**Background**

Survey, relay and delivery crews need an industrial drone with six rotors that lifts heavy cameras, radio gear or cargo. They drive it to the site in a van, put it together there and fly from rough ground. It is a premium product, and reliability counts for more than price.

**Goals**

- Carry 15 kg, on a wheelbase of 1,600 mm between opposite rotors.
- Hover for 20 minutes with that payload.
- Give at least 1.75 times the loaded weight in thrust, for gusts and steering.
- Weigh no more than 25 kg ready to fly, without payload.
- Survive a level landing at 1 m/s, fully loaded and with the thrust cut, and fly again without repair.
- Come apart with hand tools for transport. No part may need more room than 1.1 x 0.9 x 0.6 m.
- Make it impossible to fit a rotor where it would turn the wrong way.
- Let the crew change batteries without tools.

**Constraints**

- Existing payload carriers hang from three M8 threads in a row across the aircraft, 78 mm apart. They take 24 V, 60 W and Ethernet through an M12 A-coded connector with eight pins.
- Payloads need 250 mm of free height under the aircraft, also while it lands.
- It flies in rain and stands in the sun.
- A stop control on the outside must stop all rotors without help from the flight computer. No single fault in its wiring may stop them in flight.
- Volume is 80 aircraft a year.
- The maker is a small aircraft workshop that works in metal and plastics and assembles by hand. It cannot lay up carbon fibre, and large moulds do not pay at this volume.

## Design

**What 15 kg asks of everything else**

I budget 20 kg ready to fly, but metal parts and cables bring my estimate to about 22 kg, so 37 kg loaded. The load cases follow:

- Hover: 37 x 9.81 / 6 = 60 N a rotor. Full thrust is set at 118 N.
- Arm joint, 500 mm from the rotor: 118 x 0.5 = 59 N m.
- Landing at 1 m/s on four legs of about 50 N/mm each: 18.5 J plus the weight gives about 15 mm of travel and about 770 N a leg.
- Payload in that landing: 15 kg x 83 m/s² = 1.25 kN. I size for 1.5 kN on the middle mount alone.
- Rough ground: a quarter of the weight, 90 N, on one skid tip.

**Choices that set the layout**

| Choice | Taken | Alternative | Why it loses |
|---|---|---|---|
| Propeller | 28 inch, 89 mm between discs | 32 inch | 813 mm discs overlap at 800 mm spacing |
| | | 26 inch | hover power rises by 711/660, or 8 % |
| Batteries | two 12-cell packs, 22 Ah, 3.9 kg each | one pack | about 14 min loaded |
| | | three packs | 25.9 kg, over the limit |
| Arms | plug-in | folding down | the rotor would be 500 mm below a joint 389 mm above the ground |
| | | folding level by 90 degrees | rotors 583 mm from the centre still span 1,010 mm, too wide for the box |
| Frame | two plates, 58 mm apart | one 3 mm plate | 82 N m over a 46 mm wide root is 1,190 MPa |
| Legs | 7075 tube as springs | 6061 tube | yields below the 370 MPa of a landing |

**Lift and electrical power**

A 711 mm disc needs 470 W in theory to make 60 N, and about 715 W with a figure of merit of 0.66. Six take 4.3 kW at the shafts and about 4.9 kW from the packs. Those hold 2 x 977 Wh, so loaded hover lasts about 24 minutes until they are empty.

The propeller sits directly on a 130 rpm/V outrunner. Hover takes about 2.1 N m of its rated 2.2. That small margin rests on an assumed figure of merit, so the hover test must also measure the windings' heat; if they run too hot, a larger motor is needed. Full thrust takes 3.9 N m at 4,660 rpm and about 55 A, within the 80 A controller but only 8 % under the 60 A of motor, outlet and arm plug, so the thrust test must measure the current too. Two 6901 bearings in each motor take the lift. Speed needs 4,660 / 130 = 35.8 V. Losses in windings, leads and packs add about 7 V, which makes 42.9 V of the nominal 44.4.

**Carrying arm bending past a thin skin**

The shells keep weather out and hold only light fittings. Each arm's root tube runs to an aluminium block between the battery tray and the deck. At full thrust the block passes 82 N m on as a push and a pull of 82 / 0.061 = 1.3 kN. Two dowels in the tray aim each arm.

Arm and root tubes are 35 x 1.5 in 6061. The worst place is where a cross arm's root tube leaves its block: 118 x 660 / 1,268 = 61 MPa.

**A joint that cannot be mixed up**

A 36 mm long pilot on the arm enters a 34 mm bore. A fluted M45 x 1.5 nut draws the shoulders together: 40 N m from a hook spanner gives about 4.4 kN. This is meant to hold the faces shut in loaded hover, at 30 N m; near full thrust the pilot carries the rest. A set screw locks the nut.

A key pin stands at the top of the socket for anticlockwise rotors and at the side for clockwise ones. A wrong arm enters only lying on its side. Power and signal connect as the arm goes in.

**Legs that are the springs**

The leg is 20 x 3 tube, bowed outward. At the socket's mouth the stress is 770 N x 288 mm / 597 mm³ = 370 MPa. Cold bending leaves stress in the tube as well, so I expect a set of under 0.1 mm at 1 m/s.

The leg sockets sit between floor plate and tray. Each passes 770 x 0.308 / 0.029 = 8.2 kN into the plates. The tray's windows therefore leave 34 mm of plate between the front sockets, at 80 MPa.

**Pieces, materials and processes for 80 aircraft**

| Pieces | Material | Process | What it asks of the shape |
|---|---|---|---|
| Shells, lid | PC, 2 mm | thermoformed, trimmed, painted | leaning sides, one open side |
| Seam strips, masts | PA12 | sintered | no tool, so each may differ |
| Floor plate, tray, sled, webs, covers | 6061-T6 | laser-cut | flat; threads and dowel holes follow |
| Deck | 7075-T6 | laser-cut, tapped | flat |
| Root blocks, leg sockets | 6061-T6 | milled | main bore from one side |
| Arm sockets, spigots, nuts, tees, ferrules, payload mounts | 7075-T6 | turned | round, with few cross features |
| Arm and root tubes | 6061-T6 | sawn, drilled | straight |
| Legs; skids | 7075-T6 | bent; sawn | leg bends in one plane |
| Pod halves | PA6-GF30 | injection moulded | draft; one pair of shapes for all arms |
| Pads, liner, guards, gaskets | EPDM | laser-cut | flat |
| Boards | FR4 | etched, soldered, varnished | four screws each |

Pods are small and need 480 pairs a year, so moulds pay for them. The shells need only forming tools.

Motors, controllers, propellers, packs, receivers, radio, connectors, lid studs and standard hardware are bought.

**Wiring, sensing and the stop**

Two anti-spark plugs connect the packs and also isolate the aircraft; there is no main switch. A power board under the tray feeds six outlets, each with its own fuse. Two 12 AWG leads and a signal pair run inside each arm.

The flight controller and a steel plate weigh 75 g together. On gel mounts of 2 N/mm in all they swing at 26 Hz, half the rotors' hover speed. Satellite receivers with compasses stand on two masts, which raise them above the battery leads.

The latching stop button disables the throttle signals in hardware. In flight a hold bridges its closed contact, and only its second contact can break that hold. A cut lead therefore stops the rotors on the ground but not in the air.

**Building and opening it**

1. Fit panel connectors, stop button and floor plate to the lower shell, then payload mounts, leg sockets, seam strips and power board.
2. Build the tray with its six roots and finished harnesses; lower it in and add the deck.
3. Bond on the upper shell and inject elastic beds round the arm sockets.
4. Pass flight controller and radio in through the hatch, then add the landing gear.
5. Plug in the finished arms, then the batteries, and check that each motor turns the right way for its screw circle. Pull both battery plugs again before a hand goes near a hub, and fit the propellers last.

Two screws free each side's landing gear. The connector in an arm socket comes out through the socket's mouth.

**Verdict on the brief**

The model below does not yet have the changes that step 5 and this table call for. The propellers' screw circles, the radio stop and the unproven heat in the sun hold up its release; the landing voltage and the pulled plugs need no new parts, but must be settled before the first flight.

| Target | Verdict |
|---|---|
| 15 kg, 1,600 mm wheelbase | wheelbase met; 15 kg to be tested, with the floor plate at an estimated 95 MPa in a landing |
| 20 min loaded hover | about 24 min to empty; to be tested |
| 1.75 x weight | met at nominal voltage, 708 / 363 N = 1.95; missed below about 40 V, 34 for the speed and 6 for losses, so the flight controller must bring the aircraft down before the packs sink that far. The losses are an estimate, so a thrust test must confirm that voltage, and the hover test has to show 20 minutes by then |
| 25 kg | about 22 kg; to be weighed |
| 1 m/s landing | 770 N a leg; a set under 0.1 mm expected, to be tested |
| Transport room | met: body with gear 914 x 801 x 526 mm; arm with propeller in line 900 mm. A hook spanner and a 2 mm hex key take the arms off |
| No wrong rotor | met for complete arms, as a wrong one can only lie on its side; missed for spare propellers, as both hands fit every hub. Clockwise propellers, motor bells and plates must get a screw circle of their own, which makes them special orders. Either motor still bolts to any arm, so step 5 checks how it turns |
| Batteries without tools | met: lid studs with folding bails, straps and pull-out plugs |
| Payload mounts and connector | met: M8 at 78 mm, M12 with 24 V at 2.5 A on four pins and Ethernet on the other four |
| 250 mm under the aircraft | met: 283 mm under the antennas, 268 mm at full leg travel |
| Rain and sun | rain: lip seal, gaskets and varnish; to be tested. Sun: not shown; the heat of packs and electronics in the closed black hull must be worked out before release |
| Stop control | to be tested, with each lead cut, then shorted to the others, in turn. The button lies inside the ring of rotors, out of safe reach while they turn, so a hand-held radio stop must also cut the throttle signals, through a receiver of its own whose failure cannot stop them in flight |
| 80 a year, premium | processes suit the volume; not costed |

I accept the first three of these weak spots; the last stays open:

- Metal legs keep a set after harder landings: about 3.6 mm at 2 m/s by estimate.
- About 360 N on a skid tip bends the skid, so a nose-first landing can damage it before the legs work. The brief asks only for level landings.
- Arm sockets are bonded into the hull and cannot be changed.
- The last minutes of charge give less thrust in reserve, and below about 40 V less than the brief demands. The landing voltage must be set to prevent that.

design.py (build123d, millimetres) builds the pieces and their assembly, and ends with product, the parts list, where each made piece names the folder of its shop programs. Its other words: bodies: what moves as one, the first standing still; joins: how the copies of a body hold; joints: a tree, each at 0 in the pose drawn; cables: drawn only; order: each copy with the way it comes from, and how far; show: about six seconds of the product at work; carries: the load of its use; yearly: how many are made in a year; spec: the ratings, loads, sizes and flows of such a product; drives: what moves each axis; tools: tool points with their payload; balances: it walks, flies, swims or balances. Part 1 of 4:

FILE: design.py
"""Six-rotor industrial drone, 1600 wheelbase, 15 kg payload. The nose points to -x."""
import functools
import math

from build123d import *


# ---------------------------------------------------------------- layout
ROTOR_R = 800
ARM_Z = 389  # the arms' plane above the floor; heights below count from it
ARM_ANGLES = [150, 90, 30, 330, 270, 210]  # rotors 1 to 6, clockwise from the front right
BLADE_ANGLES = [66, 0, 122, 63, 1, 113]
SPINS = [1, -1, 1, -1, 1, -1]  # 1: anticlockwise from above
JOINT_R = 300  # centre to the face where an arm meets its stub
GLUE = 0.3  # on a bonded diameter
CLEAR_M3, CLEAR_M4 = 3.4, 4.5

# ---------------------------------------------------------------- body shells
WALL = 2
WAIST = [(-247, 0), (-244, 43), (-226, 84), (-192, 115), (-144, 129), (-78, 130), (0, 130), (80, 130), (150, 130), (205, 130), (239, 112), (248, 60), (248, 0)]
# x, height at the shoulder, rise of the hood, its half width, depth of the hollow in it
TOP = [(-280, 18, 0, 0, 0), (-240, 27, 0, 0, 0), (-200, 37, 1, 0, 0), (-160, 46, 2, 2, 0), (-120, 55, 3, 8, 0), (-80, 64, 6, 20, 0), (-40, 70, 12, 32, 1), (0, 74, 17, 43, 3),
       (40, 76, 20, 50, 4), (80, 77, 21, 53, 4), (120, 78, 20, 55, 2), (160, 77, 14, 55, 0), (200, 72, 8, 53, 0), (240, 59, 4, 50, 0), (280, 40, 2, 46, 0)]
TOP_CAMBER, HOOD_FLANK, HOLLOW_HALF, HOLLOW_FLANK = 4, 32, 36, 22
UPPER_LEAN, SHOULDER = 10, 20
LOWER_LEAN, BILGE_R, BELLY_Z = 12, 16, -71
CHIN_X, CHIN_LEAN = -246, 17  # the flat under the nose
STUB_D, STUB_END, STUB_BLEND = 48, 284.5, 8
SKIRT, GLUE_LINE = 38, 0.15  # how far each skin runs past the waist before it is trimmed; the bond between the shells
# Six strips back the seam from socket to socket and align the shells; along the stubs they are lower, to let the roots drop in.
STRIP_T, STRIP_GLUE, STRIP_LAP, STRIP_STUB_LAP, STRIP_END = 1.2, 0.2, 12, 6, 264
LID_FRONT, LID_REAR, LID_Z, LID_CORNER = -143, 174, 40, 34
LID_SIDE = [(122, 142), (LID_REAR, 98)]  # crosses the side wall steeply, so as to leave no knife edge
FLAP_X, FLAP_R, FLAP_RISE = 114, 36, 23  # the round rear corner of each side flap: where it starts, its radius, and where it runs out
SEAL_FREE, SEAL_GAP, SEAL_W = 5, 2.1, 7  # a soft lip, which follows the thin lid between its studs without bowing it
SEAL_T, SEAL_ROOT, SEAL_PRESS = 0.7, 1, 0.3  # its foot and lip, the fold between them, and how far the lip is drawn into the lid
SEAL_FRONT, SEAL_REAR, SEAL_HALF, SEAL_CORNER = -141, 171, 104, 18  # on top, round the hatch, where the lid's side flaps stiffen it
LID_LIFT = SEAL_GAP + WALL
# The hatch clears the packs, with a bay in front over the radio's screws and one behind over the battery plugs
HATCH, HATCH_CORNER = [(-133, 0), (-133, 60), (-118, 60), (-118, 94), (134, 94), (134, 68), (162, 68), (162, 0)], 6
# Four captive quarter-turn studs with folding bails hold the lid, so that packs are changed and plugs pulled without a tool
LID_STUDS = [(x, s * y) for x, y in ((-127, 90), (144, 91)) for s in (-1, 1)]
STUD_D, STUD_HOLE, STUD_HEAD, STUD_HEAD_T, STUD_NECK, STUD_BAR, STUD_BAR_T, BAIL_D, BAIL_T = 5, 6, 10, 2.5, 3, 5.7, 2, 15, 1.5
CATCH_D, CATCH_HOLE, CATCH_FLANGE, CATCH_T, CATCH_L, RETAINER_D, RETAINER_T, RETAINER_SUNK = 10, 10.3, 14, 1.3, 5.7, 8.4, 0.5, 0.6
LID_WASHER_T, LID_WASHER_GAP = 1, 0.8  # rubber, squeezed by 20 %
BUTTON_Z, BUTTON_HOLE, BUTTON_TRAVEL, BUTTON_TAB = -39, 19.5, 2.5, 4.75
PORT_Y, PORT_Z, PORT_D, PORT_HOLE = -24, -46, 8, 8.2
VENT_X, VENT_D, VENT_HOLE, VENT_L, VENT_FLATS = -165, 12, 12.2, 8, 17  # in the belly, so that the barometer reads the outside air
# The radio's antennas hang under the belly, one before and one behind the payload, with no metal between them and the ground
ANTENNAS, ANTENNA_D, ANTENNA_L, ANTENNA_STUD = [(-160, 80), (185, 60)], 12, 35, 10
PAYLOAD_PORT, PAYLOAD_PORT_D, PAYLOAD_PORT_HOLE, PAYLOAD_PORT_L, PAYLOAD_CUPS = (-196, 27), 16, 16.5, 15, 4  # M12 socket to IEC 61076-2-101, in the belly
SKIN_HOLE, SKIN_MOUNT_HOLE = 9, 37  # screw heads and payload mounts pass through the skin and seat on the floor plate

# ---------------------------------------------------------------- masts
MAST_X, MAST_Y, MAST_Z = 198, 96, 79
MAST_BOSS_D, MAST_BOSS_DRAFT, MAST_BOSS_EDGE = 30, 6, 3.5
MAST_STEM = [(0, 0, 12, 12), (5, 0.5, 11.5, 10.3), (12, 1.5, 11.5, 9), (22, 3, 11.5, 8.5), (33, 5, 12.5, 9.5)]  # height, set-back, half length, half width
MAST_WAY, MAST_SCREW_X, TAPPING_PILOT = (12, 6), 7.5, 2.3  # the slot down the stem passes the lead's plug, and houses it
HEAD_X, HEAD_L, HEAD_W, HEAD_R, HEAD_CROWN = 14, 58, 54, 15, 10
HEAD_FLOOR, HEAD_SEAM, HEAD_TOP, HEAD_WALL = 36, 43, 58, 1.5
HEAD_SCREW_Y = 18
GNSS_L, GNSS_W, GNSS_T, GNSS_PATCH, GNSS_PATCH_H = 42, 43, 1.6, 25, 6
GH_SOCKET, GH_PLUG, GH_MATED, GH_DEPTH = (4.25, 10.75, 4.05), (4.15, 8.75), 7.3, 2.5  # JST GH, 6 ways, upright

# ---------------------------------------------------------------- frame inside the body
# A loaded landing puts 1.5 kN on the middle payload mount, and 95 MPa into the floor plate.
PLATE_T, FLOOR_T = 3, 5
FLOOR_Z = BELLY_Z + WALL
FLOOR_TOP = FLOOR_Z + FLOOR_T
LEG_SOCKET_L, LEG_SOCKET_W, LEG_SOCKET_H, LEG_SOCKET_R = 40, 38, 25, 1.5
LEG_X, LEG_SOCKET_Y, LEG_BOLT = 107, 77, 14.5
TRAY_Z = FLOOR_TOP + LEG_SOCKET_H
TRAY_TOP = TRAY_Z + PLATE_T
DECK_Z = 22
DECK_TOP = DECK_Z + PLATE_T
# Each root block passes its arm's bending, 82 N m at full thrust, to deck and tray as a push and a pull of 1.3 kN.
ROOT_R = {90: 98, 270: 98, 30: 164, 150: 164, 210: 164, 330: 164}  # to its inner face
ROOT_W, ROOT_T, ROOT_L, ROOT_LIP, ROOT_PIN, ROOT_BOLT, ROOT_WINDOW = 46, 16, 42, 2, 29, 18, (16, 10, -27)
ROOT_DOWEL, DOWEL_D, DOWEL_L, DOWEL_TIGHT, DOWEL_FREE = 12, 3, 8, 2.98, 3.02  # two dowels aim each arm: pressed into its block, sliding in the tray
DOWEL_SLOT = (4, 3.05)  # the second of each pair stands in a slot that points at the first, so that their distance may scatter
# An arm's leads rise through a slot in the tray that passes their XT60 plug; the slit guard goes round them afterwards.
LEAD_IN, LEAD_SLOT, GUARD_SLOT, GUARD, GUARD_SLIT = 5.5, (24, 9.6), (20.5, 4.4), (31, 11), 1
FLOOR_OUTLINE = [(-131, 0), (-131, 99), (131, 99), (131, 0)]
TRAY_OUTLINE = [(-188, 0), (-188, 42), (-171, 68), (-144, 114), (144, 114), (171, 68), (176, 42), (176, 0)]
DECK_OUTLINE = [(-171, 0), (-171, 68), (-143, 117), (-110, 120), (143, 120), (181, 56), (181, 0)]
# Windows by their first and last x and half width. They leave ties between left and right leg sockets, which take 8 kN in a landing.
FLOOR_WINDOWS = [(-88, -16, 32), (38, 88, 32)]
TRAY_WINDOWS = [(-176, -140, 23), (-126, -92, 44), (-72, 67, 66), (92, 124, 50), (135, 163, 46)]  # for lightness, front plugs, power board, rear plugs and battery leads
TIE_X, TIE_Y, TIE_WEB, TIE_SLOT, TIE_W, TIE_T = 65, 113, 3.2, 2.2, 2.5, 1
CLINCH_HOLE, STANDOFF_HOLE, STANDOFF_L = 5.4, 4.2, 10
MOUNT_X, MOUNT_YS, MOUNT_PCD = 10, (0, -78, 78), 27
MOUNT_FLANGE_D, MOUNT_FLANGE_T, MOUNT_NECK_D, MOUNT_NECK_L, MOUNT_KNOB_D, MOUNT_L = 36, 8, 16, 4, 30, 28
MOUNT_PILOT_D, MOUNT_PILOT_L, MOUNT_THREAD, MOUNT_THREAD_L = 10, 2.5, 8, 12

# ---------------------------------------------------------------- batteries and electrics
MAIN_VOLTS, RATED_AMPS = 44.4, 25  # the supply, and what one motor may take for good
PACK_X, PACK_L, PACK_W, PACK_H, PACK_PAD = 8, 244, 85, 88, 5  # 977 Wh in 1.83 l and 3.9 kg
PACK_YS = (-PACK_W / 2, PACK_W / 2)
HANDLE_L, HANDLE_H, HANDLE_W, HANDLE_T = 70, 20, 20, 1.5
PACK_Z = TRAY_TOP + PACK_PAD
STRAP_XS, STRAP_W, STRAP_T = (-52, 60), 20, 1.2
PAD_X, PAD_L, PAD_W, PAD_NOTCH = 82, 20, 166, 11  # the notches clear the tray's screws
LINER_T, LINER_LIP, LINER_W, END_PLAY, SIDE_PLAY = 3, 3, 6, 2, 3.5  # the side play lets the packs swell by 4 %
BAY_L, BAY_W = PACK_L + 2 * END_PLAY, 2 * (PACK_W + STRAP_T + SIDE_PLAY)
INLET_X, INLET_YS, INLET_BOLT = 148, (-34, 34), 18  # each plug pulls straight up, with 21 or more for a finger at both its ends
INLET_FLANGE, INLET_DEPTH, INLET_SHROUD, INLET_GRIP, INLET_PIN_D = 3, 14, 12, 22, 8
POWER_X, POWER_L, POWER_W, POWER_T = 2, 146, 100, 2
POWER_Z = FLOOR_Z + STANDOFF_L
POWER_HOLES = [(x, y) for x in (-66, 44) for y in (-44, 44)]
# on the power board, for rotors 1 to 6: x, y and the way that the socket faces
OUTLETS = [(-73, 30, 180), (-2, 50, 90), (73, 40, 0), (73, -40, 0), (-2, -50, 270), (-73, -30, 180)]
SIGNALS = [(-69, 17, 180), (14, 46, 90), (55, 46, 90), (55, -46, 270), (14, -46, 270), (-69, -17, 180)]
FEEDS = [(73, -15, 0), (73, 15, 0)]
PAYLOAD_OUTLET, MICRO_FIT = (27, 41), (3, 1.02, 3, 4.32)  # Micro-Fit 43650-0200: pitch, pin hole, peg hole, peg ahead of the pins
XT60, QS8 = (15.5, 8.4, 7.2, 2.7), (26, 13, 12, 6)  # width, height, pin pitch and pin hole of the plugs
INLET_L, INLET_W, INLET_PINS = QS8[:3]
PLUG_IN, PLUG_OUT, PLUG_L, PLUG_PIN = 12, 6, 14, 7
# XT60PW-F, right-angled: pins, body and anchor tabs behind the board's edge, the nose ahead of it
XT60_PIN, XT60_BODY, XT60_NOSE, XT60_SHROUD, XT60_PLUG_L = 7.7, 5.5, 7.7, 0.85, 20
XT60_TAB_AHEAD, XT60_TAB_PITCH, XT60_TAB_SLOT = 6, 13.5, (1.7, 0.6)
PILOT_X, PILOT_L, PILOT_W, PILOT_T = -156, 54, 76, 1.6
PILOT_HOLES = [(x, y) for x in (-22, 22) for y in (-33, 33)]
PILOT_PORTS = {"link": (17, 0), "left mast": (3, -32), "right mast": (3, 32), "radio": (17, -21), "service": (-22, -18), "button": (-22, 18)}
# The flight controller rides on a sled: with the packs out and two screws undone it slides into the bay and lifts through the hatch.
SLED_OUTLINE = [(-184, 0), (-184, 39), (-132, 39), (-116, 58), (-103, 58), (-103, 45), (-127, 22), (-127, 0)]
SLED_WINDOW, SLED_BOLTS = (-173, -139, 25), [(-110, -51), (-110, 51)]
# Board and steel plate weigh 75 g; on four gel mounts of 0.5 N/mm they swing at 26 Hz, half the speed of the rotors in hover.
DAMPER_D, DAMPER_H, DAMPER_STUD, INERTIA_T, SPACER_L = 8, 8, 3, 1.5, 3
SLED_TOP = TRAY_TOP + PLATE_T
PILOT_Z = SLED_TOP + DAMPER_H + INERTIA_T + SPACER_L
POWER_WIRE, PACK_WIRE, PHASE_WIRE, SIGNAL_WIRE, DATA_WIRE, COAX = 4, 6, 3.2, 2, 3, 2
RADIO_X, RADIO_L, RADIO_W, RADIO_H, RADIO_LUG, RADIO_BOLT = -141, 36, 68, 18, 14, 39  # its lugs lie under the hatch
RADIO_PORT_Z, RADIO_PORT_OUT, RADIO_LINK_Y, RADIO_ETHERNET_Y, RADIO_COAX_XS = 9, 3, 16, 27, (-11, -4)

# ---------------------------------------------------------------- arms and couplings
TUBE_D, TUBE_WALL = 35, 1.5
SLEEVE_D, NUT_D, NUT_BACK, NUT_FRONT = 39, 54, -14, 11
THREAD_D, THREAD_PITCH, THREAD_L, RELIEF_W = 45, 1.5, 13.5, 4
# Behind its thread each socket carries the shells on a bed of elastic urethane 1 thick, which takes their 0.5 of thermal growth; a rim centres them.
BED_D, BED_END = 42, -31
PILOT_D, PILOT_PLAY, PILOT_LEN = 34, 0.04, 36  # H7/f7
FLANGE_D, FLANGE_T, SPIGOT_END, SPIGOT_STOP, SPIGOT_BORE = 43, 3.5, 50, 5, 26
SOCKET_END, SOCKET_STOP, SOCKET_DEPTH, LAND_END = -88, -48, 36.5, -33
CONTACT_D, CONTACT_L, CONTACT_PIN = 29, 14, 8
# A circlip holds the receptacle against a shoulder. With the arm off it comes out of the socket's mouth, on the slack of its leads.
RECEPTACLE_NOSE_D, RECEPTACLE_NOSE_L, RECEPTACLE_BODY_L, RECEPTACLE_TAIL_D = 19.5, 3.5, 6.5, 25
CLIP_BORE, CLIP_GROOVE_D, CLIP_GROOVE_W, CLIP_T, CLIP_LUG, CLIP_B, CLIP_HOLE, CLIP_GAP = 30, 31.4, 1.3, 1.2, 4.8, 3, 2, 5.5  # DIN 472, 30 x 1.2
GROOVE_D, GROOVE_W, GROOVE_Z = 31.6, 2, -18  # O-ring 31 x 1.5, which runs in plain bore only, short of the key
KEY_L, KEY_Z, KEYWAY_W, KEYWAY_L = 6, -28, 3.1, 10  # a dowel in the socket enters a slot in the spigot's nose 2 before the contacts meet
KEY_TURNS = {1: 0, -1: 90}  # from the top, by the rotor's hand, so that no arm goes upright into a stub of the other hand
LOCK_PIN_D, LOCK_PIN_L, LOCK_HOLE, LOCK_IN = 2, 4, 2.1, 20
PLUG_KEY_Z, RECEPTACLE_KEY_Z, CONTACT_KEY_R = -26, -44, 12.8  # a pin clocks each half of the connector by its groove
FLUTES, FLUTE_D, FLUTE_DEPTH, FLUTE_L = 12, 6, 2.5, 18
COLLAR_LOCK_Z = 7.25  # a brass-tipped set screw locks the collar at any angle
COLLAR_LOCK_D = 4  # thread, major diameter
COLLAR_LOCK_L = 8  # length with the tip
COLLAR_LOCK_PITCH = 0.7  # thread pitch, coarse
COLLAR_LOCK_KEY = 2  # hexagon socket, across flats
COLLAR_LOCK_SOCKET = 2.5  # socket depth
COLLAR_LOCK_TIP = 1.9  # tip diameter
COLLAR_LOCK_OUT = 0.9  # how far the tip stands out
COLLAR_LOCK_IN = 1  # how deep the tip sits in the screw

# ---------------------------------------------------------------- pods
POD_BOTTOM, POD_TOP, POD_WALL = -33, 45, 2.2
POD_SIDE = [(48.5, POD_BOTTOM), (52.3, -31), (54, -24), (54.7, -11), (55, 0), (54.7, 12), (54, 25), (52.9, 34), (51.4, 40), (50.4, POD_TOP)]
NECK = [(-138, 18.8), (-110, 19.5), (-80, 21.2), (-40, 25)]
NECK_BLEND, NECK_STOP, NECK_BORE = 22, -72, 32.5
# Two posts in each half meet inside the tube and are screwed together from below: their holes in the tube set the rotor upright.
POST_XS, POST_D, POST_HOLE, POST_DRAFT, POST_FLOOR, POST_WELL, POST_CORE_H = (-85, -120), 10, 10.1, 0.2, 2.5, 6.4, 16
LIP_W, LIP_H, LIP_PLAY, LIP_FROM, LIP_ARC = 0.95, 2, 0.1, -125, 200
WEB_D, WEB_T, WEB_Z, LEDGE_D, LEDGE_T = 78, 3, 34, 69, 2.5
LEDGE_BLEND = POD_WALL / 2  # above and below the ledge that carries the motor, where it meets the wall
# Six screws hold the web's ears under the ledge, in clearance holes that let nylon and aluminium grow apart; six ribs centre it.
WEB_SCREWS, WEB_PCD, WEB_EAR_D, WEB_EAR_BLEND, WEB_RIB_ARC = 6, 80, 10, 2, 34
COVER_D, COVER_T, COVER_PCD, COVER_SEAL_T, POD_MOUTH, DRAIN_D, DRAIN_Y = 94, 1.5, 86, 1, 77, 3, 28
INSERT_HOLE, INSERT_L, INSERT_PROUD, INSERT_DEPTH, INSERT_BOSS = 4, 5, 0.8, 6, 8  # the cover stops on the inserts, with its gasket squeezed by 20 %
GROMMET_X, GROMMET_HOLE, GROMMET_THROAT, WEB_CENTRE = 26, 12, 11, 20
ESC_L, ESC_W, ESC_H, ESC_BOLT, ESC_LUG_T = 58, 32, 17, 33.5, 5
ESC_WINDOW, FINS, FIN_L, FIN_T, FIN_PITCH, FIN_H = (48, 26), 6, 44, 1.6, 4.2, 8  # the controller's fins stand out through the cover
COVER_Z = POD_BOTTOM + 0.7

# ---------------------------------------------------------------- motors and propellers
MOTOR_Z = WEB_Z + WEB_T
MOTOR_D, MOTOR_PCD, MOTOR_SHAFT = 97, 40, 12
BELL_RIM, BELL_EDGE, BELL_CONE, MOTOR_H = 9.5, 31, 40, 44  # above the motor's foot
BELL_CROWN_R, BELL_GROOVES, BELL_GROOVE = 18, 36, (25, 1.4, 0.7)  # length, width and depth of the rays on its cone
STATOR_D, STATOR_Z, STATOR_H, SLOTS, POLES, MOTOR_BEARINGS = 88, 14, 10, 36, 42, (2, 24)
PROP_PITCH = 234  # 28 x 9.2 inch, carbon over foam with a solid hub, bought in balanced pairs
# radius, leading edge, trailing edge, thickness, share of the full pitch angle
BLADE = [(0, 13, -13, 8, 0), (18, 13, -13, 8, 0.03), (36, 17, -18, 6.8, 0.22), (56, 24, -28, 5.6, 0.53), (78, 28, -36, 4.9, 0.8), (105, 28, -39, 4.6, 0.97), (140, 26, -38, 4.4, 1), (180, 23, -35, 4.1, 1),
         (220, 20, -31, 3.6, 1), (260, 17, -26, 3.1, 1), (297, 13, -21, 2.5, 1), (325, 10, -17, 2.1, 1), (344, 6, -14, 1.7, 1), (355.5, -1, -12, 1.4, 1)]
BLADE_EDGE, BLADE_CAMBER = 0.9, 0.035
HUB_D, HUB_H, HUB_BORE, HUB_PCD, HUB_CROWN = 34, 10, 10.02, 23, 0.5  # the bore fits the motor's 10 pilot
PROP_PLATE_D, PROP_PLATE_T, PROP_PLATE_BORE, SINK_D = 32, 3, 10.2, 6.8

# ---------------------------------------------------------------- landing gear
# With the stress that bending leaves in them they keep a set of under 1 at 1.5 m/s and of 3.6 at 2 m/s. They give before the frame does, and two screws free a side.
LEG_D, LEG_WALL = 20, 3
LEG_RAKE, LEG_TOP_RUN, LEG_BENDS = 6.5, 50, [(55, 257), (29, 350)]
LEG_Y = LEG_SOCKET_Y - LEG_SOCKET_L / 2 + 1
LEG_Z = FLOOR_TOP + LEG_SOCKET_H / 2
LEG_HOLE, LEG_PIN_HOLE = 21, 4.2
BOOT_D, BOOT_BORE, BOOT_PRESS, BOOT_FRONT = 24.6, 19.4, 0.5, 0.6  # the belly is so much narrower at the front legs
SKID_D, SKID_WALL, SKID_END_D, SKID_END_WALL, SKID_HALF, SKID_JOINT = 18, 1, 16, 1.5, 454, 190
FERRULE_D, FERRULE_RING, FERRULE_IN, FERRULE_BORE, FERRULE_GROOVE_D, FERRULE_GROOVE_W = 19, 8, 25, 6, 17, 2
# A landing with drift bends each tee by 60 N m and twists it by 35, which is 190 MPa at the skid's bore; a pin backs up its bond to the leg.
TEE_D, TEE_MOUTH_D, TEE_FOOT, TEE_FOOT_R, TEE_SEAT, TEE_TOP = 28, 25, 13, 2, 12, 36
TEE_SKID_BORE = 18.26  # 23/32 inch reamer
TEE_PIN_Z, TEE_PIN_L, TEE_PIN_HOLE = 24, 24, 3.1


# ================================================================ sketches and curves
def half_section(points):
    """The closed outline of (r, z) points, to revolve about Z."""
    return Plane.XZ * Face(Wire.make_polygon([(r, z, 0) for r, z in points]))


def both_sides(half):
    return half[1:-1] + [(x, -y) for x, y in half[-2:0:-1]]


def on_circle(d, count=4, start=45):
    return [(d / 2 * math.cos(a := math.radians(start + 360 * k / count)), d / 2 * math.sin(a)) for k in range(count)]


def along_arm(angle, r, across=0):
    a = math.radians(angle)
    return r * math.cos(a) - across * math.sin(a), r * math.sin(a) + across * math.cos(a)


def block(x0, x1, y0, y1, z0, z1):
    return Solid.make_box(x1 - x0, y1 - y0, z1 - z0, Plane((x0, y0, z0)))


def rod(d, start, way, length):
    return Solid.make_cylinder(d / 2, length, Plane(start, z_dir=way))


def drill(d, start, way, depth):
    """A drilled hole, with its 118 degree point beyond the depth."""
    point = d / 2 / math.tan(math.radians(59))
    return Plane(start, z_dir=way) * Solid.revolve(half_section([(0, -1), (d / 2, -1), (d / 2, depth), (0, depth + point)]), 360, Axis.Z)


UP, DOWN = (Align.CENTER, Align.CENTER, Align.MIN), (Align.CENTER, Align.CENTER, Align.MAX)
CORNERS = [(-1, -1), (-1, 1), (1, -1), (1, 1)]
LEG_BOLTS = [(sx * LEG_X + a * LEG_BOLT, sy * LEG_SOCKET_Y + b * LEG_BOLT) for sx, sy in CORNERS for a, b in CORNERS]
LEG_PINS = [(sx * LEG_X, sy * LEG_SOCKET_Y) for sx, sy in CORNERS]
ROOT_DOWELS = [along_arm(a, ROOT_R[a] + ROOT_T / 2, s * ROOT_DOWEL) for a in ARM_ANGLES for s in (-1, 1)]
DOWEL_HOLES, DOWEL_SLOTS = ROOT_DOWELS[::2], [(*spot, a + 90) for spot, a in zip(ROOT_DOWELS[1::2], ARM_ANGLES)]
ROOT_BOLTS = [along_arm(a, ROOT_R[a] + ROOT_T / 2, s * ROOT_BOLT) for a in ARM_ANGLES for s in (-1, 1)]
LEAD_WAYS = [Location((*along_arm(a, ROOT_R[a] - LEAD_IN), 0), a + 90) for a in ARM_ANGLES]
TIES = [(sx * TIE_X, sy * TIE_Y) for sx, sy in CORNERS]
MOUNTS = [(MOUNT_X, y) for y in MOUNT_YS]
MOUNT_BOLTS = [(x + a, y + b) for x, y in MOUNTS for a, b in on_circle(MOUNT_PCD)]
STANDOFFS = [(POWER_X + x, y) for x, y in POWER_HOLES]
DAMPERS = [(PILOT_X + x, y) for x, y in PILOT_HOLES]
RADIO_BOLTS = [(RADIO_X + RADIO_LUG, s * RADIO_BOLT) for s in (-1, 1)]
INLET_BOLTS = [(INLET_X, y + s * INLET_BOLT) for y in INLET_YS for s in (-1, 1)]
MASTS = [(MAST_X, s * MAST_Y) for s in (-1, 1)]
MAST_BOLTS = [(x + s * MAST_SCREW_X, y) for x, y in MASTS for s in (-1, 1)]


# ================================================================ the body's skin
def ease(t):
    t = min(max(t, 0), 1)
    return t * t * (3 - 2 * t)


def between(rows, k, t):
    """A row on the smooth curve through a table, at the share t of the way from row k to the next."""
    near = [rows[min(max(i, 0), len(rows) - 1)] for i in range(k - 1, k + 3)]
    return [q + t / 2 * (r - p + t * (2 * p - 5 * q + 4 * r - s + t * (3 * (q - r) + s - p))) for p, q, r, s in zip(*near)]


def top_z(x, y):
    """Height of the body's top: a cambered deck with a hood that grows out of the nose."""
    step = TOP[1][0] - TOP[0][0]
    k = min(max(int((x - TOP[0][0]) // step), 1), len(TOP) - 3)
    _, side, hood, half, hollow = between(TOP, k, (x - TOP[k][0]) / step)
    return side + TOP_CAMBER * (1 - (y / 100) ** 2) + hood * ease((half + HOOD_FLANK - abs(y)) / HOOD_FLANK) - hollow * ease((HOLLOW_HALF - abs(y)) / HOLLOW_FLANK)


@functools.cache
def waist(steps):
    """Points round the widest line with their outward directions, as complex numbers, from the tail over +y; WAIST is the spline's control polygon."""
    poles = [complex(x, y) for x, y in WAIST[::-1]] + [complex(x, -y) for x, y in WAIST[1:-1]]
    points = []
    for k in range(len(poles)):
        a, b, c, d = (poles[(k + i) % len(poles)] for i in (-1, 0, 1, 2))
        for t in (i / steps for i in range(steps)):
            way = (c - a) + 2 * t * (a - 2 * b + c) + t * t * (d - a + 3 * (b - c))
            points.append(((a + 4 * b + c + 3 * t * (c - a) + 3 * t * t * (a - 2 * b + c) + t ** 3 * (d - a + 3 * (b - c))) / 6, -1j * way / abs(way)))
    return points


def draped(x, y):
    """Where a point of a flat sheet lands when the sheet is laid on the top, over the shoulder and down the side."""
    spot, rim, lean = complex(x, y), waist(30), math.radians(UPPER_LEAN)
    k = min(range(len(rim) // 2 + 1), key=lambda i: abs(rim[i][0] - spot))
    (a, m), (b, n) = rim[k - 1], rim[k + 1]
    before, after = ((spot - a) / m).imag, ((spot - b) / n).imag
    share = before / (before - after)
    foot, out = a + (b - a) * share, m + (n - m) * share
    edge = foot
    for _ in range(3):
        edge = foot - out * top_z(edge.real, edge.imag) * math.tan(lean)
    past = ((spot - edge) / out).real
    down = 0 if past < -SHOULDER else past if past > SHOULDER else (past + SHOULDER) ** 2 / (4 * SHOULDER)
    top = spot - out * down
    side = top + out * down * math.sin(lean)
    return Vector(side.real, side.imag, top_z(top.real, top.imag) - down * math.cos(lean))


@functools.cache
def upper_net():
    rows = [[draped(x, y) for y in range(0, 253, 9)] for x in range(-380, 411, 10)]
    return [[Vector(p.X, -p.Y, p.Z) for p in row[:0:-1]] + row for row in rows]


@functools.cache
def upper_body(inset):
    """The solid under the upper skin, so far inside it."""
    net = upper_net()
    points = [[net[i][j] - (net[i + 1][j] - net[i - 1][j]).cross(net[i][j + 1] - net[i][j - 1]).normalized() * inset for j in range(1, len(net[0]) - 1)] for i in range(1, len(net) - 1)]
    skin = Shell.make_loft([Wire([Edge.make_spline(row, parameters=list(range(len(row))))]) for row in points]).face()
    skin = max(skin.split(Plane.XY.offset(-SKIRT), Keep.ALL), key=lambda f: f.area)
    return Solid(Shell([skin, Face(skin.outer_wire())]))


CHIN = Plane((CHIN_X, 0, 0), x_dir=(0, 1, 0), z_dir=(-math.cos(math.radians(CHIN_LEAN)), 0, -math.sin(math.radians(CHIN_LEAN))))


def on_chin(y, z):
    return Plane((CHIN_X - z * math.tan(math.radians(CHIN_LEAN)), y, z), x_dir=CHIN.x_dir, z_dir=CHIN.z_dir)


def side_y(z):
    """Half the belly's width at that height."""
    return max(y for _, y in WAIST) + z * math.tan(math.radians(LOWER_LEAN))


@functools.cache
def lower_body(inset):
    """The solid inside the belly: leaning sides, a round bilge and a flat floor."""
    lean = math.radians(LOWER_LEAN)
    r, centre_z = BILGE_R - inset, BELLY_Z + BILGE_R
    centre_in = BILGE_R / math.cos(lean) - centre_z * math.tan(lean)
    ring = lambda inward, z: Wire([Edge.make_spline([Vector((q := p - out * inward).real, q.imag, z) for p, out in waist(2)], periodic=True, parameters=list(range(len(waist(2)) + 1)))])
    bilge = [ring(centre_in - r * math.cos(a), centre_z - r * math.sin(a)) for a in (lean + (math.pi / 2 - lean) * k / 4 for k in range(5))]
    rim = ring(inset / math.cos(lean) - SKIRT * math.tan(lean), SKIRT)
    return Solid(Shell([Face(rim), *Shell.make_loft([rim, bilge[0]]).faces(), *Shell.make_loft(bilge).faces(), Face(bilge[-1])]))


def with_stubs(body, inset, end):
    """A body with its six stubs, blended in."""
    whole = body.fuse(*[rod(STUB_D - 2 * inset, (*along_arm(a, 90), 0), (*along_arm(a, 1), 0), end - 90) for a in ARM_ANGLES])
    side = max(whole.faces(), key=lambda f: len(f.inner_wires()))
    return whole.fillet(STUB_BLEND + inset, [e for w in side.inner_wires() for e in w.edges()])


def lid_outline():
    with BuildSketch(mode=Mode.PRIVATE) as plan:
        Polygon(*both_sides([(LID_FRONT, 0), (LID_FRONT, LID_SIDE[0][1]), *LID_SIDE, (LID_REAR, 0)])[::-1], align=None)
        fillet(plan.vertices().group_by(Axis.X)[-1], LID_CORNER)
    return plan.face()


def lid_room():
    return Solid.extrude(Pos(0, 0, LID_Z) * lid_outline(), (0, 0, 100))


def hatch_outline():
    with BuildSketch(mode=Mode.PRIVATE) as plan:
        Polygon(*both_sides(HATCH)[::-1], align=None)
        fillet(plan.vertices(), HATCH_CORNER)
    return plan.face()


def seal_room(inset):
    with BuildSketch(Plane.XY.offset(LID_Z), mode=Mode.PRIVATE) as plan:
        with Locations(((SEAL_FRONT + SEAL_REAR) / 2, 0)):
            RectangleRounded(SEAL_REAR - SEAL_FRONT - 2 * inset, 2 * (SEAL_HALF - inset), SEAL_CORNER - inset)
    return Solid.extrude(plan.sketch.face(), (0, 0, 100))


def lid_seats():
    """A plane on the upper shell at each of the lid's studs."""
    return [Plane((x, y, top_z(x, y)), z_dir=(top_z(x - 1, y) - top_z(x + 1, y), top_z(x, y - 1) - top_z(x, y + 1), 2)) for x, y in LID_STUDS]


@functools.cache
def upper_form(inset, end):
    """The upper shell's outside (inset 0) or inside, with stubs and mast bosses."""
    flare, r, h = math.tan(math.radians(MAST_BOSS_DRAFT)), MAST_BOSS_D / 2 - inset, 30
    boss = Solid.make_cone(r + h * flare, r, h, Plane((0, 0, MAST_Z - inset - h), x_dir=(-1, 0, 0)))
    boss = boss.fillet(MAST_BOSS_EDGE - inset, boss.faces().sort_by(Axis.Z)[-1].edges())
    return with_stubs(upper_body(inset), inset, end).fuse(*[Pos(x, y) * boss for x, y in MASTS])


@functools.cache
def lower_form(inset, end):
    chin = CHIN.offset(-inset) * block(-90, 90, -90, 90, 0, 40)
    return with_stubs(lower_body(inset), inset, end).cut(chin)


def make_upper_shell():
    with BuildPart() as shell:
        add(upper_form(0, STUB_END))
        add(block(-400, 400, -400, 400, -60, GLUE_LINE / 2), mode=Mode.SUBTRACT)
        extrude(Pos(0, 0, DECK_Z) * hatch_outline(), 100, dir=(0, 0, 1), mode=Mode.SUBTRACT)
        add([rod(CATCH_HOLE, seat.offset(2).origin, -seat.z_dir, 6) for seat in lid_seats()], mode=Mode.SUBTRACT)
        with BuildSketch(Plane.XY.offset(MAST_Z + 1)):
            with Locations(*MASTS):
                SlotOverall(*MAST_WAY, rotation=90)
            with Locations(*MAST_BOLTS):
                Circle(CLEAR_M3 / 2)
        extrude(amount=-6, mode=Mode.SUBTRACT)
        add(upper_form(WALL, STUB_END + 5), mode=Mode.SUBTRACT)
    return shell.part


def make_lower_shell():
    with BuildPart() as shell:
        add(lower_form(0, STUB_END))
        add(block(-400, 400, -400, 400, -GLUE_LINE / 2, 60), mode=Mode.SUBTRACT)
        with BuildSketch(Plane.XY.offset(BELLY_Z - 1)):
            with Locations(*LEG_BOLTS, *LEG_PINS):
                Circle(SKIN_HOLE / 2)
            with Locations(*MOUNTS):
                Circle(SKIN_MOUNT_HOLE / 2)
            with Locations((VENT_X, 0)):
                Circle(VENT_HOLE / 2)
            with Locations(*ANTENNAS):
                Circle(PORT_HOLE / 2)
            with Locations(PAYLOAD_PORT):
                Circle(PAYLOAD_PORT_HOLE / 2)
        extrude(amount=WALL + 2, mode=Mode.SUBTRACT)
        add([rod(LEG_HOLE, (sx * LEG_X, sy * side_y(0), LEG_Z), (0, -sy, 0), 35) for sx, sy in CORNERS], mode=Mode.SUBTRACT)
        add([rod(d, seat.offset(1).origin, -seat.z_dir, 5) for d, seat in ((BUTTON_HOLE, on_chin(0, BUTTON_Z)), (PORT_HOLE, on_chin(PORT_Y, PORT_Z)))], mode=Mode.SUBTRACT)
        add(lower_form(WALL, STUB_END + 5), mode=Mode.SUBTRACT)
    return shell.part


@functools.cache
def seam_band():
    """The lower halves of the six strips, a glue line inside the belly's wall."""
    with BuildPart(mode=Mode.PRIVATE) as band:
        add(lower_form(WALL + STRIP_GLUE, STUB_END))
        Cylinder(STRIP_END, STRIP_LAP, rotation=(0, 0, ARM_ANGLES[0]), align=DOWN, mode=Mode.INTERSECT)
        add([Rot(0, 0, a) * block(60, STUB_END, -STUB_D / 2, STUB_D / 2, -STUB_D, -STRIP_STUB_LAP) for a in ARM_ANGLES], mode=Mode.SUBTRACT)
        add(lower_form(WALL + STRIP_GLUE + STRIP_T, STUB_END), mode=Mode.SUBTRACT)
    return band.solids()


def seam_strip(angle):
    """The strip that lies that way from the centre. It is alike above and below, so that one serves either flank."""
    half = min(seam_band(), key=lambda solid: solid.center().get_angle(Vector(along_arm(angle, 1))))
    skin = half.faces().sort_by(Axis.Z)[:-1]
    with BuildPart(mode=Mode.PRIVATE) as strip:
        add(Solid(Shell([*skin, *[face.mirror(Plane.XY) for face in skin]])))
    return strip.part


def make_nose_strip():
    return seam_strip(180)


def make_front_strip():
    return seam_strip(120)


def make_rear_strip():
    return seam_strip(60)


def make_tail_strip():
    return seam_strip(0)


def make_lid():
    with BuildPart() as lid:
        add(upper_body(-LID_LIFT))
        add(lid_room(), mode=Mode.INTERSECT)
        with BuildSketch(Plane.XZ):
            with Locations((FLAP_X, LID_Z + FLAP_RISE)):
                Rectangle(2 * FLAP_R, FLAP_R, align=(Align.MIN, Align.MAX))
            with Locations((FLAP_X, LID_Z + FLAP_R)):
                Circle(FLAP_R, mode=Mode.SUBTRACT)
        extrude(amount=LID_SIDE[0][1], both=True, mode=Mode.SUBTRACT)
        add(upper_body(-SEAL_GAP), mode=Mode.SUBTRACT)
        add([rod(STUD_HOLE, seat.origin, seat.z_dir, 5) for seat in lid_seats()], mode=Mode.SUBTRACT)
    return lid.part


def make_lid_seal():
    top = SEAL_GAP + SEAL_PRESS
    with BuildPart(mode=Mode.PRIVATE) as hollow:  # open outward, so that wind and rain press the lip to the lid
        add(upper_body(SEAL_T - top))
        add(seal_room(-1), mode=Mode.INTERSECT)
        add(upper_body(-SEAL_T), mode=Mode.SUBTRACT)
        add(seal_room(SEAL_W - SEAL_ROOT), mode=Mode.SUBTRACT)
    with BuildPart() as seal:  # its ends are butted and bonded on one flank; the sloping lip is drawn folded flat
        add(upper_body(-top))
        add(seal_room(0), mode=Mode.INTERSECT)
        add(upper_body(0), mode=Mode.SUBTRACT)
        add(seal_room(SEAL_W), mode=Mode.SUBTRACT)
        add(hollow.part, mode=Mode.SUBTRACT)
    return seal.part


def make_lid_catch():
    with BuildPart() as catch:  # its end is the lid's stop; the ramps and the detent of its sprung cam are left out
        Cylinder(CATCH_D / 2, CATCH_L, align=DOWN)
        with Locations((0, 0, -CATCH_L)):
            Cylinder(CATCH_FLANGE / 2, CATCH_T, align=UP)
        Cylinder(RETAINER_D / 2 + 0.1, RETAINER_SUNK, align=DOWN, mode=Mode.SUBTRACT)
        Cylinder(STUD_HOLE / 2, CATCH_L - CATCH_T, align=DOWN, mode=Mode.SUBTRACT)
        with BuildSketch():
            SlotOverall(STUD_HOLE - 0.1, STUD_NECK + 0.4)
        extrude(amount=-CATCH_L, mode=Mode.SUBTRACT)
    return catch.part


def make_lid_stud():
    grip = LID_WASHER_GAP + WALL + CATCH_L
    with BuildPart() as stud:  # locked, with its bar across the catch's slot and its bail folded down
        Cylinder(STUD_HEAD / 2, STUD_HEAD_T, align=UP)
        fillet(stud.edges().sort_by(Axis.Z)[-1], 0.6)
        with BuildSketch(Plane.XY.offset(0.3)):
            Circle(BAIL_D / 2)
            Circle(BAIL_D / 2 - BAIL_T, mode=Mode.SUBTRACT)
            Rectangle(BAIL_D, BAIL_D, align=(Align.MAX, Align.CENTER), mode=Mode.SUBTRACT)
            SlotOverall(BAIL_D - 0.2, BAIL_T, rotation=90)
        extrude(amount=BAIL_T)
        Cylinder(STUD_D / 2, grip - CATCH_T - 0.3, align=DOWN)
        Cylinder(STUD_NECK / 2, grip, align=DOWN)
        with BuildSketch(Plane.XY.offset(-grip)):
            SlotOverall(STUD_BAR, STUD_NECK + 0.2, rotation=90)
        extrude(amount=-STUD_BAR_T, taper=15)
    return stud.part


def make_lid_retainer():
    with BuildPart() as ring:  # springs over the stud's bar once, and keeps the stud in the lid from then on
        with BuildSketch():
            Circle(RETAINER_D / 2)
            Circle(STUD_D / 2, mode=Mode.SUBTRACT)
            Rectangle(0.5, RETAINER_D, align=(Align.CENTER, Align.MIN), mode=Mode.SUBTRACT)
        extrude(amount=RETAINER_T)
    return ring.part


# ================================================================ masts
def head_outline(z, inset=0):
    with BuildSketch(Plane.XY.offset(z), mode=Mode.PRIVATE) as plan:
        with Locations((HEAD_X, 0)):
            RectangleRounded(HEAD_L - 2 * inset, HEAD_W - 2 * inset, HEAD_R - inset)
    return plan.sketch.face()


HEAD_SCREWS = [(HEAD_X + 4, s * HEAD_SCREW_Y) for s in (-1, 1)]


def make_mast():
    with BuildPart() as mast:
        for z, x, a, b in MAST_STEM + [(HEAD_FLOOR + 1, *MAST_STEM[-1][1:])]:
            with BuildSketch(Plane.XY.offset(z)), Locations((x, 0)):
                Ellipse(a + 0.01, b)
        loft()
        loft([head_outline(HEAD_FLOOR, 3), head_outline(HEAD_FLOOR + 2.5, 0.8), head_outline(HEAD_SEAM)], ruled=True)
        extrude(head_outline(HEAD_SEAM, HEAD_WALL + 0.2), 1.5, dir=(0, 0, 1))  # lip that locates the cap
        extrude(head_outline(HEAD_FLOOR + 2, HEAD_WALL + 1.6), 12, dir=(0, 0, 1), mode=Mode.SUBTRACT)
        with Locations(*[(x, y, HEAD_FLOOR + 1) for x, y in HEAD_SCREWS]):
            Cylinder(4, HEAD_SEAM - HEAD_FLOOR - 1, align=UP)
        with Locations(*[(x, y, HEAD_FLOOR) for x, y in HEAD_SCREWS]):
            Cylinder(3.05, 2.5, align=UP, mode=Mode.SUBTRACT)
            Cylinder(1.6, 10, align=UP, mode=Mode.SUBTRACT)
        with BuildSketch():
            SlotOverall(*MAST_WAY, rotation=90)
        extrude(amount=HEAD_SEAM, mode=Mode.SUBTRACT)
        with Locations((-MAST_SCREW_X, 0), (MAST_SCREW_X, 0)):
            Cylinder(TAPPING_PILOT / 2, 9, align=UP, mode=Mode.SUBTRACT)
    return mast.part


def make_mast_cap():
    with BuildPart() as cap:
        extrude(head_outline(HEAD_SEAM), HEAD_TOP - HEAD_SEAM, dir=(0, 0, 1))
        fillet(cap.faces().sort_by(Axis.Z)[-1].edges(), HEAD_CROWN)
        room = extrude(head_outline(HEAD_SEAM, HEAD_WALL), HEAD_TOP - HEAD_SEAM - HEAD_WALL, dir=(0, 0, 1), mode=Mode.PRIVATE)
        add(room.fillet(HEAD_CROWN - HEAD_WALL, room.faces().sort_by(Axis.Z)[-1].edges()), mode=Mode.SUBTRACT)
        with Locations(*[(x, y, HEAD_SEAM + GNSS_T) for x, y in HEAD_SCREWS]):
            Cylinder(3.2, HEAD_TOP - HEAD_SEAM - GNSS_T - 1, align=UP)
            Cylinder(TAPPING_PILOT / 2, 8.5, align=UP, mode=Mode.SUBTRACT)
    return cap.part


def make_gnss_receiver():
    with BuildPart() as unit:
        with BuildSketch(Plane.XY.offset(HEAD_SEAM)):
            with Locations((HEAD_X, 0)):
                RectangleRounded(GNSS_L, GNSS_W, 6)
            with Locations(*HEAD_SCREWS):
                Circle(1.6, mode=Mode.SUBTRACT)
        extrude(amount=GNSS_T)
        with Locations((HEAD_X, 0, HEAD_SEAM + GNSS_T)):
            Box(GNSS_PATCH, GNSS_PATCH, GNSS_PATCH_H, align=UP)
        with Locations((HEAD_X + 4, 0, HEAD_SEAM)):
            Box(17, 22, 2.5, align=DOWN)  # receiver's can
        with Locations((0, 0, HEAD_SEAM)):
            Box(*GH_SOCKET, align=DOWN)
        with Locations((0, 0, HEAD_SEAM - GH_SOCKET[2])):
            Box(GH_PLUG[0] - 1, GH_PLUG[1], GH_DEPTH, align=UP, mode=Mode.SUBTRACT)
    return unit.part


def make_mast_plug():
    with BuildPart() as plug, Locations((0, 0, HEAD_SEAM - GH_SOCKET[2])):
        Box(*GH_PLUG, GH_MATED - GH_SOCKET[2], align=DOWN)
        Box(GH_PLUG[0] - 1, GH_PLUG[1], GH_DEPTH, align=UP)
    return plug.part


# ================================================================ plates
def windows(rows):
    return [Pos((x0 + x1) / 2, 0) * RectangleRounded(x1 - x0, 2 * half, 6, mode=Mode.PRIVATE) for x0, x1, half in rows]


def floor_plate_outline():
    with BuildSketch(mode=Mode.PRIVATE) as plan:
        Polygon(*both_sides(FLOOR_OUTLINE)[::-1], align=None)
        fillet(plan.vertices(), 8)
        add(windows(FLOOR_WINDOWS), mode=Mode.SUBTRACT)
        with Locations(*LEG_BOLTS, *LEG_PINS, *MOUNT_BOLTS):
            Circle(CLEAR_M4 / 2, mode=Mode.SUBTRACT)
        with Locations(*MOUNTS):
            Circle(MOUNT_PILOT_D / 2 + 0.1, mode=Mode.SUBTRACT)
    return plan.face()


def make_floor_plate():
    with BuildPart() as plate:
        extrude(floor_plate_outline(), FLOOR_T, dir=(0, 0, 1))
        with Locations(*STANDOFFS):
            Hole(STANDOFF_HOLE / 2)
    return plate.part


STRAP_Y = PACK_W + STRAP_T / 2


def tray_outline():
    with BuildSketch(mode=Mode.PRIVATE) as plan:
        Polygon(*both_sides(TRAY_OUTLINE)[::-1], align=None)
        fillet(plan.vertices(), 6)
        add(windows(TRAY_WINDOWS), mode=Mode.SUBTRACT)
        with Locations(*[(x, s * (STRAP_Y + 0.9)) for x in STRAP_XS for s in (-1, 1)]):
            SlotOverall(STRAP_W + 5, 3, mode=Mode.SUBTRACT)
        with Locations(*LEAD_WAYS):
            RectangleRounded(*LEAD_SLOT, 2, mode=Mode.SUBTRACT)
        with Locations(*LEG_BOLTS, *ROOT_BOLTS):
            Circle(CLEAR_M4 / 2, mode=Mode.SUBTRACT)
    return plan.face()


def make_tray():
    with BuildPart() as plate:
        extrude(tray_outline(), PLATE_T, dir=(0, 0, 1))
        with Locations(*LEG_PINS):
            Hole(CLINCH_HOLE / 2)
        with Locations(*DOWEL_HOLES):
            Hole(DOWEL_FREE / 2)
        with BuildSketch(), Locations(*[Location((x, y, 0), angle) for x, y, angle in DOWEL_SLOTS]):
            SlotOverall(*DOWEL_SLOT)
        extrude(amount=PLATE_T, mode=Mode.SUBTRACT)
        with Locations(*SLED_BOLTS):
            Hole(1.5)  # M3
    return plate.part


def sled_outline():
    with BuildSketch(mode=Mode.PRIVATE) as plan:
        Polygon(*both_sides(SLED_OUTLINE)[::-1], align=None)
        fillet(plan.vertices(), 4)
        add(windows([SLED_WINDOW]), mode=Mode.SUBTRACT)
    return plan.face()


def make_sled():
    with BuildPart() as plate:
        extrude(sled_outline(), PLATE_T, dir=(0, 0, 1))
        with Locations(*DAMPERS):
            Hole(1.5)  # M3
        with Locations(*[(x, y, PLATE_T) for x, y in SLED_BOLTS]):
            CounterSinkHole(CLEAR_M3 / 2, SINK_D / 2, counter_sink_angle=90)
    return plate.part


def inertia_outline():
    with BuildSketch(mode=Mode.PRIVATE) as plan:
        RectangleRounded(PILOT_L, PILOT_W, BOARD_CORNER)
        with Locations(*PILOT_HOLES):
            Circle(CLEAR_M3 / 2, mode=Mode.SUBTRACT)
    return plan.face()


def make_inertia_plate():
    with BuildPart() as plate:
        extrude(inertia_outline(), INERTIA_T, dir=(0, 0, 1))
    return plate.part

def deck_outline():
    with BuildSketch(mode=Mode.PRIVATE) as plan:
        Polygon(*both_sides(DECK_OUTLINE)[::-1], align=None)
        fillet(plan.vertices(), 6)
        with Locations((PACK_X, 0)):
            RectangleRounded(BAY_L + 2 * LINER_LIP, BAY_W + 2 * LINER_LIP, 4, mode=Mode.SUBTRACT)
        with Locations((RADIO_X, 0)):
            RectangleRounded(22, 52, 6, mode=Mode.SUBTRACT)
        with Locations(*[(INLET_X, y) for y in INLET_YS]):
            RectangleRounded(INLET_W + 0.6, INLET_L + 0.6, 2, mode=Mode.SUBTRACT)
        with Locations(*TIES), GridLocations(0, TIE_WEB + TIE_SLOT, 1, 2):
            SlotOverall(TIE_W + 2.5, TIE_SLOT, mode=Mode.SUBTRACT)
        with Locations(*ROOT_BOLTS):
            Circle(CLEAR_M4 / 2, mode=Mode.SUBTRACT)
    return plan.face()


def make_deck():
    with BuildPart() as plate:
        extrude(deck_outline(), PLATE_T, dir=(0, 0, 1))
        with Locations(*INLET_BOLTS, *RADIO_BOLTS):
            Hole(1.5)  # M3
    return plate.part


def guard_outline():
    with BuildSketch(mode=Mode.PRIVATE) as plan:
        RectangleRounded(*GUARD, 3)
        SlotOverall(*GUARD_SLOT, mode=Mode.SUBTRACT)
        Rectangle(GUARD_SLIT, GUARD[1], align=(Align.CENTER, Align.MIN), mode=Mode.SUBTRACT)
    return plan.face()


def make_cable_guard():
    with BuildPart() as guard:  # keeps an arm's leads off the tray's edge
        extrude(guard_outline(), LINER_T, dir=(0, 0, 1))
    return guard.part


# ================================================================ root blocks and leg sockets; the tube's axis is their Z
TAP_DEPTH, ROOT_TAP_DEPTH, ROOT_DRILL_DEPTH = 11.5, 9, 11
BOND_D, TUBE_BORE = TUBE_D + GLUE, TUBE_D - 2 * TUBE_WALL
ROOT_TAPS = [((x, y, ROOT_T / 2), (0, way, 0)) for y, way in ((TRAY_TOP, 1), (DECK_Z, -1)) for x in (-ROOT_BOLT, ROOT_BOLT)]
DOWEL_DEPTH = DOWEL_L - PLATE_T + 0.5
DOWEL_SEATS = [(s * ROOT_DOWEL, TRAY_TOP, ROOT_T / 2) for s in (-1, 1)]


def root_outline():
    with BuildSketch(mode=Mode.PRIVATE) as plan:
        with Locations((0, (TRAY_TOP + DECK_Z) / 2)):
            RectangleRounded(ROOT_W, DECK_Z - TRAY_TOP, 1.5)
    return plan.face()


def make_root_block():
    with BuildPart() as root:
        extrude(root_outline(), ROOT_T, dir=(0, 0, 1))
        Cylinder(SLEEVE_D / 2, ROOT_L, align=UP)
        with Locations((0, 0, ROOT_L)):
            CounterBoreHole(TUBE_BORE / 2, BOND_D / 2, ROOT_L - ROOT_LIP)
        chamfer(root.faces().sort_by(Axis.Z)[-1].inner_wires()[0].edges(), 0.5)
        with BuildSketch(), Locations((0, ROOT_WINDOW[2])):
            SlotOverall(*ROOT_WINDOW[:2])
        extrude(amount=ROOT_T, mode=Mode.SUBTRACT)
        for start, way in ROOT_TAPS:
            add([drill(3.3, start, way, ROOT_DRILL_DEPTH), rod(4, start, way, ROOT_TAP_DEPTH)], mode=Mode.SUBTRACT)
        for seat in DOWEL_SEATS:
            add([drill(DOWEL_D - 0.2, seat, (0, 1, 0), DOWEL_DEPTH + 0.5), rod(DOWEL_TIGHT, seat, (0, 1, 0), DOWEL_DEPTH)], mode=Mode.SUBTRACT)
        add(lock_hole(ROOT_PIN), mode=Mode.SUBTRACT)
    return root.part


LEG_BORE = LEG_D + 0.2


def leg_socket_outline():
    with BuildSketch(mode=Mode.PRIVATE) as plan:
        RectangleRounded(LEG_SOCKET_W, LEG_SOCKET_H, LEG_SOCKET_R)
    return plan.face()


def make_leg_socket():
    with BuildPart() as socket:
        extrude(leg_socket_outline(), LEG_SOCKET_L, dir=(0, 0, 1))
        Hole(LEG_BORE / 2)
        chamfer(socket.faces().sort_by(Axis.Z)[-1].inner_wires()[0].edges(), 0.5)
        for way in (1, -1):
            for a, b in CORNERS:
                start = (a * LEG_BOLT, -way * LEG_SOCKET_H / 2, LEG_SOCKET_L / 2 + b * LEG_BOLT)
                add([rod(3.3, start, (0, way, 0), LEG_SOCKET_H / 2), rod(4, start, (0, way, 0), TAP_DEPTH)], mode=Mode.SUBTRACT)
        add(rod(LEG_PIN_HOLE, (0, -LEG_SOCKET_H, LEG_SOCKET_L / 2), (0, 1, 0), 2 * LEG_SOCKET_H), mode=Mode.SUBTRACT)
    return socket.part


MOUNT_PROFILE = [(0, MOUNT_PILOT_L), (MOUNT_PILOT_D / 2 - 0.5, MOUNT_PILOT_L), (MOUNT_PILOT_D / 2, MOUNT_PILOT_L - 0.5), (MOUNT_PILOT_D / 2, 0), (MOUNT_FLANGE_D / 2, 0),
                 (MOUNT_FLANGE_D / 2, 0.5 - MOUNT_FLANGE_T), (MOUNT_FLANGE_D / 2 - 0.5, -MOUNT_FLANGE_T), (MOUNT_NECK_D / 2, -MOUNT_FLANGE_T), (MOUNT_NECK_D / 2, -MOUNT_FLANGE_T - MOUNT_NECK_L),
                 (MOUNT_KNOB_D / 2, -MOUNT_FLANGE_T - MOUNT_NECK_L), (MOUNT_KNOB_D / 2, -MOUNT_L), (0, -MOUNT_L)]
MOUNT_KNOB_R, MOUNT_DRILL_L = 7, 15


def make_payload_mount():
    with BuildPart() as mount:
        revolve(half_section(MOUNT_PROFILE), Axis.Z)
        fillet(mount.faces().sort_by(Axis.Z)[0].edges(), MOUNT_KNOB_R)
        add([drill(6.8, (0, 0, -MOUNT_L), (0, 0, 1), MOUNT_DRILL_L), rod(MOUNT_THREAD, (0, 0, -MOUNT_L), (0, 0, 1), MOUNT_THREAD_L)], mode=Mode.SUBTRACT)
        add([rod(4, (x, y, 0), (0, 0, -1), MOUNT_FLANGE_T) for x, y in on_circle(MOUNT_PCD)], mode=Mode.SUBTRACT)
    return mount.part


# ================================================================ arm coupling; Z points outward from the joint face, Y up
LAND_D, SEAT_D = STUB_D - 2 * WALL - GLUE, CONTACT_D + 0.1
SPIGOT_D = PILOT_D - PILOT_PLAY
CLIP_Z = -SOCKET_DEPTH - RECEPTACLE_NOSE_L
RECEPTACLE_STOP = CLIP_Z - RECEPTACLE_BODY_L
SOCKET_PROFILE = [(PILOT_D / 2 + 0.5, 0), (THREAD_D / 2 - 1, 0), (THREAD_D / 2, -1), (THREAD_D / 2, -THREAD_L), (BED_D / 2, -THREAD_L), (BED_D / 2, BED_END), (LAND_D / 2, BED_END),
                  (LAND_D / 2, LAND_END), (SLEEVE_D / 2, LAND_END - 2), (SLEEVE_D / 2, SOCKET_END), (BOND_D / 2 + 0.5, SOCKET_END), (BOND_D / 2, SOCKET_END + 0.5), (BOND_D / 2, SOCKET_STOP),
                  (SPIGOT_BORE / 2, SOCKET_STOP), (SPIGOT_BORE / 2, RECEPTACLE_STOP), (SEAT_D / 2, RECEPTACLE_STOP), (SEAT_D / 2, CLIP_Z), (CLIP_BORE / 2, CLIP_Z), (CLIP_BORE / 2, -SOCKET_DEPTH - 0.3),
                  (CLIP_BORE / 2 + 0.3, -SOCKET_DEPTH), (PILOT_D / 2, -SOCKET_DEPTH), (PILOT_D / 2, -1)]
SPIGOT_PROFILE = [(SEAT_D / 2, -PILOT_LEN), (SPIGOT_D / 2 - 0.6, -PILOT_LEN), (SPIGOT_D / 2, 1 - PILOT_LEN), (SPIGOT_D / 2, GROOVE_Z), (GROOVE_D / 2, GROOVE_Z), (GROOVE_D / 2, GROOVE_Z + GROOVE_W),
                  (SPIGOT_D / 2, GROOVE_Z + GROOVE_W), (SPIGOT_D / 2, 0), (FLANGE_D / 2, 0), (FLANGE_D / 2, FLANGE_T), (SLEEVE_D / 2, FLANGE_T), (SLEEVE_D / 2, SPIGOT_END - 8), (SLEEVE_D / 2 - 0.8, SPIGOT_END),
                  (BOND_D / 2 + 0.3, SPIGOT_END), (BOND_D / 2, SPIGOT_END - 0.3), (BOND_D / 2, SPIGOT_STOP), (SPIGOT_BORE / 2, SPIGOT_STOP), (SPIGOT_BORE / 2, CONTACT_L - PILOT_LEN), (SEAT_D / 2, CONTACT_L - PILOT_LEN)]
NUT_LIP_D, NUT_RELIEF_D, NUT_EDGE = SLEEVE_D + 0.4, THREAD_D + 0.5, 2
NUT_PROFILE = [(THREAD_D / 2, NUT_BACK), (NUT_D / 2 - NUT_EDGE, NUT_BACK), (NUT_D / 2, NUT_BACK + NUT_EDGE), (NUT_D / 2, NUT_FRONT - 1), (NUT_D / 2 - 1, NUT_FRONT), (NUT_LIP_D / 2, NUT_FRONT),
               (NUT_LIP_D / 2, FLANGE_T + 0.5), (NUT_LIP_D / 2 + 0.5, FLANGE_T), (NUT_RELIEF_D / 2, FLANGE_T), (NUT_RELIEF_D / 2, FLANGE_T - RELIEF_W), (THREAD_D / 2, FLANGE_T - RELIEF_W)]
LONG_ROOT_L, SHORT_ROOT_L = (JOINT_R + SOCKET_STOP - ROOT_R[a] - ROOT_LIP for a in (90, 30))
ARM_TUBE_L = ROTOR_R + NECK_STOP - JOINT_R - SPIGOT_STOP


def lock_hole(z):
    return rod(LOCK_HOLE, (0, -SLEEVE_D / 2 - 1, z), (0, 1, 0), 8)


def arm_socket(hand):
    with BuildPart(mode=Mode.PRIVATE) as socket:
        revolve(half_section(SOCKET_PROFILE), Axis.Z)
        with Locations((0, 0, CLIP_Z)):
            Cylinder(CLIP_GROOVE_D / 2, CLIP_GROOVE_W, align=UP, mode=Mode.SUBTRACT)
        add(Rot(0, 0, KEY_TURNS[hand]) * rod(DOWEL_TIGHT, (0, BED_D / 2 + 1, KEY_Z), (0, -1, 0), 8), mode=Mode.SUBTRACT)
        add([lock_hole(SOCKET_STOP - LOCK_IN), lock_hole(RECEPTACLE_KEY_Z)], mode=Mode.SUBTRACT)
    return socket.part


def make_arm_socket():
    return arm_socket(1)


def make_arm_socket_cw():
    return arm_socket(-1)


def make_socket_bed():
    with BuildPart() as bed:  # injected from the stub's mouth once both shells are on
        with BuildSketch(Plane.XY.offset(BED_END)):
            Circle(STUB_D / 2 - WALL)
            Circle(BED_D / 2, mode=Mode.SUBTRACT)
        extrude(amount=STUB_END - JOINT_R - BED_END)
    return bed.part
